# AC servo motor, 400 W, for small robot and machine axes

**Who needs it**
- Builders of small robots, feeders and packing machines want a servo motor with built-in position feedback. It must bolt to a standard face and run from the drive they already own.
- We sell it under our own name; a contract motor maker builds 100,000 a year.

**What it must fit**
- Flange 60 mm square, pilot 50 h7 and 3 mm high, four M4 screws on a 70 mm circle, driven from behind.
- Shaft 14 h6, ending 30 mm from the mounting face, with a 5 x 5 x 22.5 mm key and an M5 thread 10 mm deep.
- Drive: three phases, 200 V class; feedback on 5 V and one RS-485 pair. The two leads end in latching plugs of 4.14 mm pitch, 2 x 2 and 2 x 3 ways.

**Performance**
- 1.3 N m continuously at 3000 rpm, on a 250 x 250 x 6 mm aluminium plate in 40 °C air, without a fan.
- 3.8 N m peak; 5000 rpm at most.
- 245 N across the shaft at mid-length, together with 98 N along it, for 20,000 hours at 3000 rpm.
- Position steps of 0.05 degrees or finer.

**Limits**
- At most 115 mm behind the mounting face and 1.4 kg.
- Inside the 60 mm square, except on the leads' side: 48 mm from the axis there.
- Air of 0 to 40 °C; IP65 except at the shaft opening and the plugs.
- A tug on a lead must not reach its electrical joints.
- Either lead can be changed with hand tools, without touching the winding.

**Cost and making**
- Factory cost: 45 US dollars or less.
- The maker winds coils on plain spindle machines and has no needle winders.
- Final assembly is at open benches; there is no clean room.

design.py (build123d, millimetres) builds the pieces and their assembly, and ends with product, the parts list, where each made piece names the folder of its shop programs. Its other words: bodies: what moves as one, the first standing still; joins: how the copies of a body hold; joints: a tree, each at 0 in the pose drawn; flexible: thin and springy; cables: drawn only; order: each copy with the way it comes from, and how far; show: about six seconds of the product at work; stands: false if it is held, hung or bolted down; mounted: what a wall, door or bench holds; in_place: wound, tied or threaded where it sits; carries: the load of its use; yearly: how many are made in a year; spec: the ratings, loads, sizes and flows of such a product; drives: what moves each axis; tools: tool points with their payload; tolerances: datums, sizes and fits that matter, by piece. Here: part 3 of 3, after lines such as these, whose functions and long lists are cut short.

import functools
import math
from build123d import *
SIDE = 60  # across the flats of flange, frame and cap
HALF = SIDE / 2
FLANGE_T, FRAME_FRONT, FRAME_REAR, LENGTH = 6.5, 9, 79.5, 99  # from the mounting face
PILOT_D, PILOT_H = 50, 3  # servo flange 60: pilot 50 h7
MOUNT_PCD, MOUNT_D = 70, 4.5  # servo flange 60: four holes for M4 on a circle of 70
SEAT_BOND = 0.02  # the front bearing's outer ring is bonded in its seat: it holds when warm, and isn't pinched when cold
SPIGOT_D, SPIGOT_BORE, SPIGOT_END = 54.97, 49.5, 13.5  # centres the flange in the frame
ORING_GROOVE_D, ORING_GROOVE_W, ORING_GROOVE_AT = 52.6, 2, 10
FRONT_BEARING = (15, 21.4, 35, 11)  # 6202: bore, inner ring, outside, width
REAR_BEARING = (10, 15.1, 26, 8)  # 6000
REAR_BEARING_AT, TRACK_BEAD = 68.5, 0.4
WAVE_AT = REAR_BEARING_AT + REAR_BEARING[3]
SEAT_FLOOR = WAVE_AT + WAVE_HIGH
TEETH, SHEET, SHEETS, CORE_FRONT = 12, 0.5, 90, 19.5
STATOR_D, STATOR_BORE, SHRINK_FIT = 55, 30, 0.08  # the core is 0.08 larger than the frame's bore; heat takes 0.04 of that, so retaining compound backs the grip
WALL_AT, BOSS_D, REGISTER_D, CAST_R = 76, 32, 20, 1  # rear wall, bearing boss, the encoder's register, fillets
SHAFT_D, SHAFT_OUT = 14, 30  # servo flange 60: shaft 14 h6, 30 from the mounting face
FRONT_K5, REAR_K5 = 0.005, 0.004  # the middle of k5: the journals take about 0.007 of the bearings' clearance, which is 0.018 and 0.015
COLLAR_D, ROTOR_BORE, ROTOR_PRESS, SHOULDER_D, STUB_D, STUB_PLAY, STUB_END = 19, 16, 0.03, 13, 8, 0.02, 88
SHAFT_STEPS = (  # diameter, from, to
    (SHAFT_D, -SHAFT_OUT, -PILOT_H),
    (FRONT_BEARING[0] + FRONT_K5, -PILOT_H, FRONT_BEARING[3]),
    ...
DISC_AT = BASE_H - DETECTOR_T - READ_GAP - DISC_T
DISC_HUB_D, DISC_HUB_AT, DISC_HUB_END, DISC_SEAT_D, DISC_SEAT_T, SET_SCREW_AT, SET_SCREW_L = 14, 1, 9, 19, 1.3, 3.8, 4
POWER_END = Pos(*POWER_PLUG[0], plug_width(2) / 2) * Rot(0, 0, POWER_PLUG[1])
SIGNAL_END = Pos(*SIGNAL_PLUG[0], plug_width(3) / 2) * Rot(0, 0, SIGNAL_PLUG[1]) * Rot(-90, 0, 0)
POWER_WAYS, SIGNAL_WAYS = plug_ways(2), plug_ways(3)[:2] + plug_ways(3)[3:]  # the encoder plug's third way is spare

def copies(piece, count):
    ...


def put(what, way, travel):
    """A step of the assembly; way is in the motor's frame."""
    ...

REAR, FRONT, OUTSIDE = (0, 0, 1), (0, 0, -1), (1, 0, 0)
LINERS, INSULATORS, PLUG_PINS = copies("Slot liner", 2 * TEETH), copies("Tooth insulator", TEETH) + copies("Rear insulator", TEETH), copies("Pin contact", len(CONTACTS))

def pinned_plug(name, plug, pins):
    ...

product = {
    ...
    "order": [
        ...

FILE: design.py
        put("@wound stator", FRONT, 70),  # the frame is heated and shrinks onto the core, which is wetted with retaining compound; the stator seats only with its lug between the ribs
        put("Wave washer-1", FRONT, 75),
        put("@rotor", FRONT, 85),
        put(copies("Flange screw, thread lock", 4), FRONT, 20),
        put("@encoder base", REAR, 12), put(copies("Base screw, thread lock", 2), REAR, 20),
        put("Encoder hub-1", REAR, 15), put("Hub screw, thread lock-1", OUTSIDE, 30),  # a gauge on the base's rim holds the hub at the reading gap while its screw is locked
        put("Encoder disc-1", REAR, 5),  # the shaft is turned under a camera, the disc nudged until its track runs within 0.005 with its index over the flat, and cured by UV light
        put("@encoder board", REAR, 10), put(copies("Board screw", 2), REAR, 10),  # direct current then locks the rotor, and the base is turned in its slots to the zero
        put("Earth tag-1", OUTSIDE, 10), put("@earth screw", OUTSIDE, 15),
        put("@winding plug", OUTSIDE, 20), put("Outlet seal-1", OUTSIDE, 25), put("Jacket ferrule-1", OUTSIDE, 15),
        put("Cap gasket-1", REAR, 20), put("Board plug-1", OUTSIDE, 6), put("Encoder grommet-1", REAR, 20), put("Encoder ferrule-1", OUTSIDE, 15),
        put("Outlet cover-1", OUTSIDE, 15), put(copies("Outlet screw, thread lock", 2), OUTSIDE, 20),
        put("Encoder cap-1", REAR, 25), put(copies("Cap screw, thread lock", 4), REAR, 30),
        put("Parallel key-1", (0, 1, 0), 10),
        put(["Power lead sleeve-1", "Encoder lead sleeve-1", "Wire marker tag-1"], (0, 1, 0), 20),  # sleeves, grommet, seal and ferrules are threaded on their leads before these are crimped
        *pinned_plug("Power plug-1", POWER_END, PLUG_PINS[:len(POWER_WAYS)]),
        *pinned_plug("Encoder plug-1", SIGNAL_END, PLUG_PINS[len(POWER_WAYS):]),
    ],
    "show": [
        {"move": {"shaft": 90}, "seconds": 0.7}, {"move": {"shaft": 270}, "seconds": 0.9}, {"move": {"shaft": -180}, "seconds": 1.4}, {"move": {"shaft": 1080}, "seconds": 3, "steady": True},
    ],
    "tolerances": {
        "Frame": {"general": "ISO 2768-mK", "datums": [[HALF - 1, 0, FRAME_FRONT], [STATOR_D / 2, 0, CORE_FRONT]], "features": [
            {"at": [STATOR_D / 2, 0, CORE_FRONT], "size": "H7"}, {"at": [REAR_BEARING[2] / 2, 0, WAVE_AT - 1], "size": "H7", "position": 0.03, "ra": 0.8},
            {"at": [REGISTER_D / 2, 0, FRAME_REAR - 1], "size": "H8", "position": 0.04}, {"at": [REGISTER_D / 2 + 1, 0, SEAT_FLOOR], "place": 0.05}, {"at": [-HALF + 2, 0, FRAME_REAR], "place": 0.05}]},
        "Front flange": {"general": "ISO 2768-mK", "datums": [[HALF - 1, 0, FRAME_FRONT], [SPIGOT_D / 2, 0, ORING_GROOVE_AT - 0.5]], "features": [
            {"at": [SPIGOT_D / 2, 0, ORING_GROOVE_AT - 0.5], "size": "js7"}, {"at": [(FRONT_BEARING[2] + SEAT_BOND) / 2, 0, FLANGE_T], "size": [-0.015, 0.005], "position": 0.02, "ra": 0.8},
            {"at": [PILOT_D / 2, 0, -PILOT_H / 2], "size": "h7", "position": 0.04}, {"at": [HALF - 2, 0, 0], "place": 0.05}]},
        "Shaft": {"general": "ISO 2768-mK", "datums": [[COLLAR_D / 2 - 1, 0, FRONT_BEARING[3]], [(FRONT_BEARING[0] + FRONT_K5) / 2, 0, FLANGE_T]], "features": [
            *[{"at": [-d / 2, 0, (start + end) / 2], "size": size, "position": 0.02, "ra": 0.8} for (d, start, end), size in zip(SHAFT_STEPS, ("h6", "js5", None, "js6", None, "js5", "js6")) if size],
            {"at": [SHOULDER_D / 2 - 1, 0, REAR_BEARING_AT], "place": 0.05}]},
        "Encoder hub": {"general": "ISO 2768-fH", "datums": [[DISC_SEAT_D / 2 - 1, 0, DISC_AT], [-STUB_D / 2, 0, SET_SCREW_AT]], "features": [{"at": [-STUB_D / 2, 0, SET_SCREW_AT], "size": "H7"}]},
    },
    "stands": False,
    "mounted": ["Front flange-1"],
    "spec": {
        "size": [None, None, SIDE], "grams": 1200, "volts": 200, "watts": 400, "ip": 65, "rpm": 5000, "celsius": [0, 40], "ambient": 40,  # IP65 but for the shaft's opening and the plugs
        "mates": [["Front flange-1", f"PCD {MOUNT_PCD}"]],
        "loads": [{"on": "Shaft-1", "newtons": 245, "way": [0, 0, -1], "at": [-SHAFT_OUT / 2, 0, HALF]}, {"on": "Shaft-1", "newtons": 98, "way": [1, 0, 0], "at": [-SHAFT_OUT, 0, HALF]},
                  {"joint": "shaft", "newton_metres": 3.8}],
    },
}
